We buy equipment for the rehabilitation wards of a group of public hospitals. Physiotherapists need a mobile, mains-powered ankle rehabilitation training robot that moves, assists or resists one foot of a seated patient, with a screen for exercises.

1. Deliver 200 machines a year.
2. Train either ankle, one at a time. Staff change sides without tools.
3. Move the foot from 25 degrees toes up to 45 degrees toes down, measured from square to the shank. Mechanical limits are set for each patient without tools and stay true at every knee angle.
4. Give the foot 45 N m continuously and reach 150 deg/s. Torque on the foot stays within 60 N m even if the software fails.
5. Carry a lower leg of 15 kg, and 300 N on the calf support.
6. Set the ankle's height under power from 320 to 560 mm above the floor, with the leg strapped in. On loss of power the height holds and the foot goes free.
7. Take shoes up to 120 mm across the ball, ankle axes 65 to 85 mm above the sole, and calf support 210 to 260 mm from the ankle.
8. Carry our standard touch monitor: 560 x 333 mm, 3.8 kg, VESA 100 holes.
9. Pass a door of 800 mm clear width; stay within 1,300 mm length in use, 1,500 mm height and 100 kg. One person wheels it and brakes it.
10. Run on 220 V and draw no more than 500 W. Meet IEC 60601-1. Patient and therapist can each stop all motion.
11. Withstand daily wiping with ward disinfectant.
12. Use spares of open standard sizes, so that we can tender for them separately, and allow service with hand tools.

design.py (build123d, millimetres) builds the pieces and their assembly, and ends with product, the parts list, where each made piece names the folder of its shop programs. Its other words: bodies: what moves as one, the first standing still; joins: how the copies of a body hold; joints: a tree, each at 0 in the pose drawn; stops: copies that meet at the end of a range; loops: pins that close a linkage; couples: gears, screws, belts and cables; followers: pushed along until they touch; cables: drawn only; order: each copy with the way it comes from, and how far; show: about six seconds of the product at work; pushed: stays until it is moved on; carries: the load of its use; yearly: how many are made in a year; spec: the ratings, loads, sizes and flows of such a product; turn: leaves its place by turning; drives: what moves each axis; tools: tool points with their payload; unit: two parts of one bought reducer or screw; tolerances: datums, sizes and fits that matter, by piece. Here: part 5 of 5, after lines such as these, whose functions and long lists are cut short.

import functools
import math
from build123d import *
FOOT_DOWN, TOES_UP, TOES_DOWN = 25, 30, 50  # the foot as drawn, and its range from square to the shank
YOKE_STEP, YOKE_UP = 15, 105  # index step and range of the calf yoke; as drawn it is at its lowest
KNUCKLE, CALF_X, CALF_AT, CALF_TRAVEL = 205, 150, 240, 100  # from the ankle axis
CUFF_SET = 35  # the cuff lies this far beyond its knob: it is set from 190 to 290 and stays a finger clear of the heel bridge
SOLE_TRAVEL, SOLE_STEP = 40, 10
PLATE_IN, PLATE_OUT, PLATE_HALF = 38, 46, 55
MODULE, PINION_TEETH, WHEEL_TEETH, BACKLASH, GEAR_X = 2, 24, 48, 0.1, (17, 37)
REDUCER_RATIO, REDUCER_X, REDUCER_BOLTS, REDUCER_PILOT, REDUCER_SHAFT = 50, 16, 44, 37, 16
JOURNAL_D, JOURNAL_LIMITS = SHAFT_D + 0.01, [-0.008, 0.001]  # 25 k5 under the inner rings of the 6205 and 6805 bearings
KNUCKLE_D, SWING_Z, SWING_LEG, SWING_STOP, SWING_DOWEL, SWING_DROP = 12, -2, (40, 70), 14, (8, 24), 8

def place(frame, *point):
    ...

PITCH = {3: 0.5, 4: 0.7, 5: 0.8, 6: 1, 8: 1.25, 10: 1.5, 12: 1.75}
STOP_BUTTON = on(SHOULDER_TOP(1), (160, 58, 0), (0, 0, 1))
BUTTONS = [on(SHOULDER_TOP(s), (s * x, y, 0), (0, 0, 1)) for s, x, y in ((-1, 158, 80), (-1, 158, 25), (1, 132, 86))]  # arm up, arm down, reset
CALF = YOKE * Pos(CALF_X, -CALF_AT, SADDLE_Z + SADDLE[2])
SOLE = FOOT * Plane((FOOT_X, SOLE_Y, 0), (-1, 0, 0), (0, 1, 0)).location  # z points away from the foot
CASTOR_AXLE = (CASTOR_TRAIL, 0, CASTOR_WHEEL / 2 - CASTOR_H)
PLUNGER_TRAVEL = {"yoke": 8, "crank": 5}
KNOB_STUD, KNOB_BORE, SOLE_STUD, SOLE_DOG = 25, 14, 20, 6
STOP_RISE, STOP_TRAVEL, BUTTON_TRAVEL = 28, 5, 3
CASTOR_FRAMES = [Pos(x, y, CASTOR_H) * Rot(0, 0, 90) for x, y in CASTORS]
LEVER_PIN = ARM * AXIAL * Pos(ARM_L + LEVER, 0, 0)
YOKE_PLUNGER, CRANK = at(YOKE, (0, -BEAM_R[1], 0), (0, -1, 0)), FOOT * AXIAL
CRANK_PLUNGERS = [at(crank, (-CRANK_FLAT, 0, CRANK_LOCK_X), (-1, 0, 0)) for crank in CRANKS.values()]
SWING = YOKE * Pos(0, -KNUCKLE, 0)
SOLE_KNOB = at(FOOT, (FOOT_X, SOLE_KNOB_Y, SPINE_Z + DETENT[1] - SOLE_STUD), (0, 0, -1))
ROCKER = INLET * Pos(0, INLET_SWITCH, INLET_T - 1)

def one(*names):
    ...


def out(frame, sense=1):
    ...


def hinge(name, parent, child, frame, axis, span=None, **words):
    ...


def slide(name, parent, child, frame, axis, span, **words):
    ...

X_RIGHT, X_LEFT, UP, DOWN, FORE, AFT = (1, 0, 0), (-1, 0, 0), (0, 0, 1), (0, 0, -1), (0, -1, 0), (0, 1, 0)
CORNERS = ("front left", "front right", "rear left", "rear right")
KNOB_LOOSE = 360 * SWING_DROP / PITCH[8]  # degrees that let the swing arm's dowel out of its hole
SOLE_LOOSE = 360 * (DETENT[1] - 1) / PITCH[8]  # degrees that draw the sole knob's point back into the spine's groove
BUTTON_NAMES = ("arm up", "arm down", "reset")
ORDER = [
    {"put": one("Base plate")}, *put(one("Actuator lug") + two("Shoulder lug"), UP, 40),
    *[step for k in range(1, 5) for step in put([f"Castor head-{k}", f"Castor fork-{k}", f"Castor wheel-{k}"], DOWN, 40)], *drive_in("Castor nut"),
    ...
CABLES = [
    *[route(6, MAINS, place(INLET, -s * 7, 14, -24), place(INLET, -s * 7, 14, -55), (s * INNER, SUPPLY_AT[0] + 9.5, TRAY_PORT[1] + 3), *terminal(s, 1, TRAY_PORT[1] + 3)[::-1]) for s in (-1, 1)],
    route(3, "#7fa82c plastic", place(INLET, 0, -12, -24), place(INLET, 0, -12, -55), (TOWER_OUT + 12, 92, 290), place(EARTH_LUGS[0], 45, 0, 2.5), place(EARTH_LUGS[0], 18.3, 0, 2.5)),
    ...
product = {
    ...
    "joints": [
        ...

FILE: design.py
        {**hinge("calf side", "yoke", "swing arm", SWING, DOWN, {"slide": [0, SWING_DROP], "turn": [0, 180]}, after={"knuckle knob": KNOB_LOOSE, "calf side.slide": SWING_DROP}, holds_by=one("Swing dowel", "Knuckle arm")), "type": "turn-slide"},
        slide("calf length", "swing arm", "cuff", CALF, FORE, [KNUCKLE + CUFF_SET - CALF_AT + s * CALF_TRAVEL // 2 for s in (-1, 1)], holds_by=["Knob washer-2", "Calf rail-1"]),
        slide("foot release", "shaft", "crank", CRANK, UP, [0, 40], comes_out=True, after={"crank plunger": PLUNGER_TRAVEL["crank"]}, holds_by=["Crank plunger pin-1", "Hub nose-2"]),
        *[slide(name, "crank", name, CRANK_PLUNGERS[k - 1], UP, [0, PLUNGER_TRAVEL["crank"]], holds_by=[f"Crank plunger pin-{k}", f"Crank plunger body-{k}"]) for k, name in enumerate(("crank plunger", "left crank plunger"), 1)],
        {**hinge("sole knob", "crank", "sole knob", SOLE_KNOB, UP, [0, 360 * SOLE_STUD / PITCH[8]], comes_out=True), "type": "screw", "pitch": PITCH[8]},
        slide("sole height", "crank", "foot plate", SOLE, UP, [-SOLE_TRAVEL // 2, SOLE_TRAVEL // 2], after={"sole knob": SOLE_LOOSE}, holds_by=one("Sole knob", "Foot spine")),
        slide("emergency stop", "frame", "stop button", STOP_BUTTON, DOWN, [0, STOP_TRAVEL], holds_by=one("Emergency stop head", "Emergency stop body")),
        hinge("mains switch", "frame", "mains switch", ROCKER, AFT, [0, 18], holds_by=one("Mains rocker", "Mains inlet")),

        *[slide(name, "frame", f"{name} button", BUTTONS[k - 1], DOWN, [0, BUTTON_TRAVEL], holds_by=[f"Button cap-{k}", f"Button body-{k}"]) for k, name in enumerate(BUTTON_NAMES, 1)],
        *[joint for corner, frame in zip(CORNERS, CASTOR_FRAMES) for joint in (hinge(f"{corner} swivel", "frame", f"{corner} fork", frame, UP), hinge(f"{corner} wheel", f"{corner} fork", f"{corner} wheel", frame * Pos(CASTOR_AXLE), AFT))],
    ],
    "stops": [
        {"joint": "shank", "at": 0, "between": one("Yoke plunger body", "Index sector")}, {"joint": "shank", "at": YOKE_UP, "between": one("Yoke plunger body", "Index sector")},
        {"joint": "ankle", "at": -FOOT_DOWN - TOES_UP, "between": ["Hub-2", "Stop screw-3"]}, {"joint": "ankle", "at": TOES_DOWN - FOOT_DOWN, "between": ["Hub-2", "Stop screw-4"]},
        *[{"joint": "calf side.turn", "at": end, "between": one("Swing dowel", "Knuckle arm")} for end in (0, 180)],
    ],
    "loops": [{"between": ["actuator rod", "arm"], "at": place(LEVER_PIN, 0, 0, 0), "axis": X_RIGHT}],
    "followers": [{"joint": "ankle", "between": ["Hub-2", "Stop screw-3"], "pushed": True}],
    "couples": [{"follows": "pinion", "drive": "ankle", "ratio": -WHEEL_TEETH / PINION_TEETH, "between": one("Pinion", "Gear wheel")},
                {"follows": "ankle rotor", "drive": "pinion", "ratio": REDUCER_RATIO, "between": one("Reducer input", "Reducer output"), "unit": True}],
    # the arm's brake is the actuator's self-locking screw
    "drives": [{"joint": "ankle", "by": one("Ankle motor stator", "Ankle motor rotor"), "rated": 51, "peak": 60, "speed": 180, "brake": False},
               {"joint": "arm", "by": one("Actuator housing", "Actuator rod"), "rated": 560, "peak": 560, "speed": 2.6, "brake": True}],
    "tools": [{"on": "Foot plate-1", "at": place(SOLE, 0, 30, 0), "payload_kg": 15}],
    "cables": CABLES,
    "order": ORDER,
    "show": [{"move": {"ankle": -50}, "seconds": 1}, {"move": {"ankle": 20}, "seconds": 1.2}, {"move": {"yoke plunger": 8, "ankle": 0}, "seconds": 0.4}, {"move": {"arm": 22, "shank": 45}, "seconds": 1.5},
             {"move": {"yoke plunger": 0}, "seconds": 0.3}, {"move": {"ankle": 24}, "seconds": 0.8}, {"move": {"ankle": -8}, "seconds": 0.9}],
    "carries": [{"on": one("Calf pad"), "newtons": 300}],
    "tolerances": {name: {"features": [{"at": [0, JOURNAL_D / 2, s * (PLATE_IN + PLATE_OUT) / 2], "size": JOURNAL_LIMITS} for s in sides]} for name, sides in (("Output shaft", (-1, 1)), ("Pinion", (1,)))},
    "spec": {"grams": 78000, "volts": 220, "watts": 500, "mates": [["Monitor bracket-1", "VESA 100"]],
             "loads": [{"on": "Foot plate-1", "newtons": 545, "way": out(SOLE), "at": place(SOLE, 0, 110, 0)}]},  # 60 N m at the ball of the foot
}
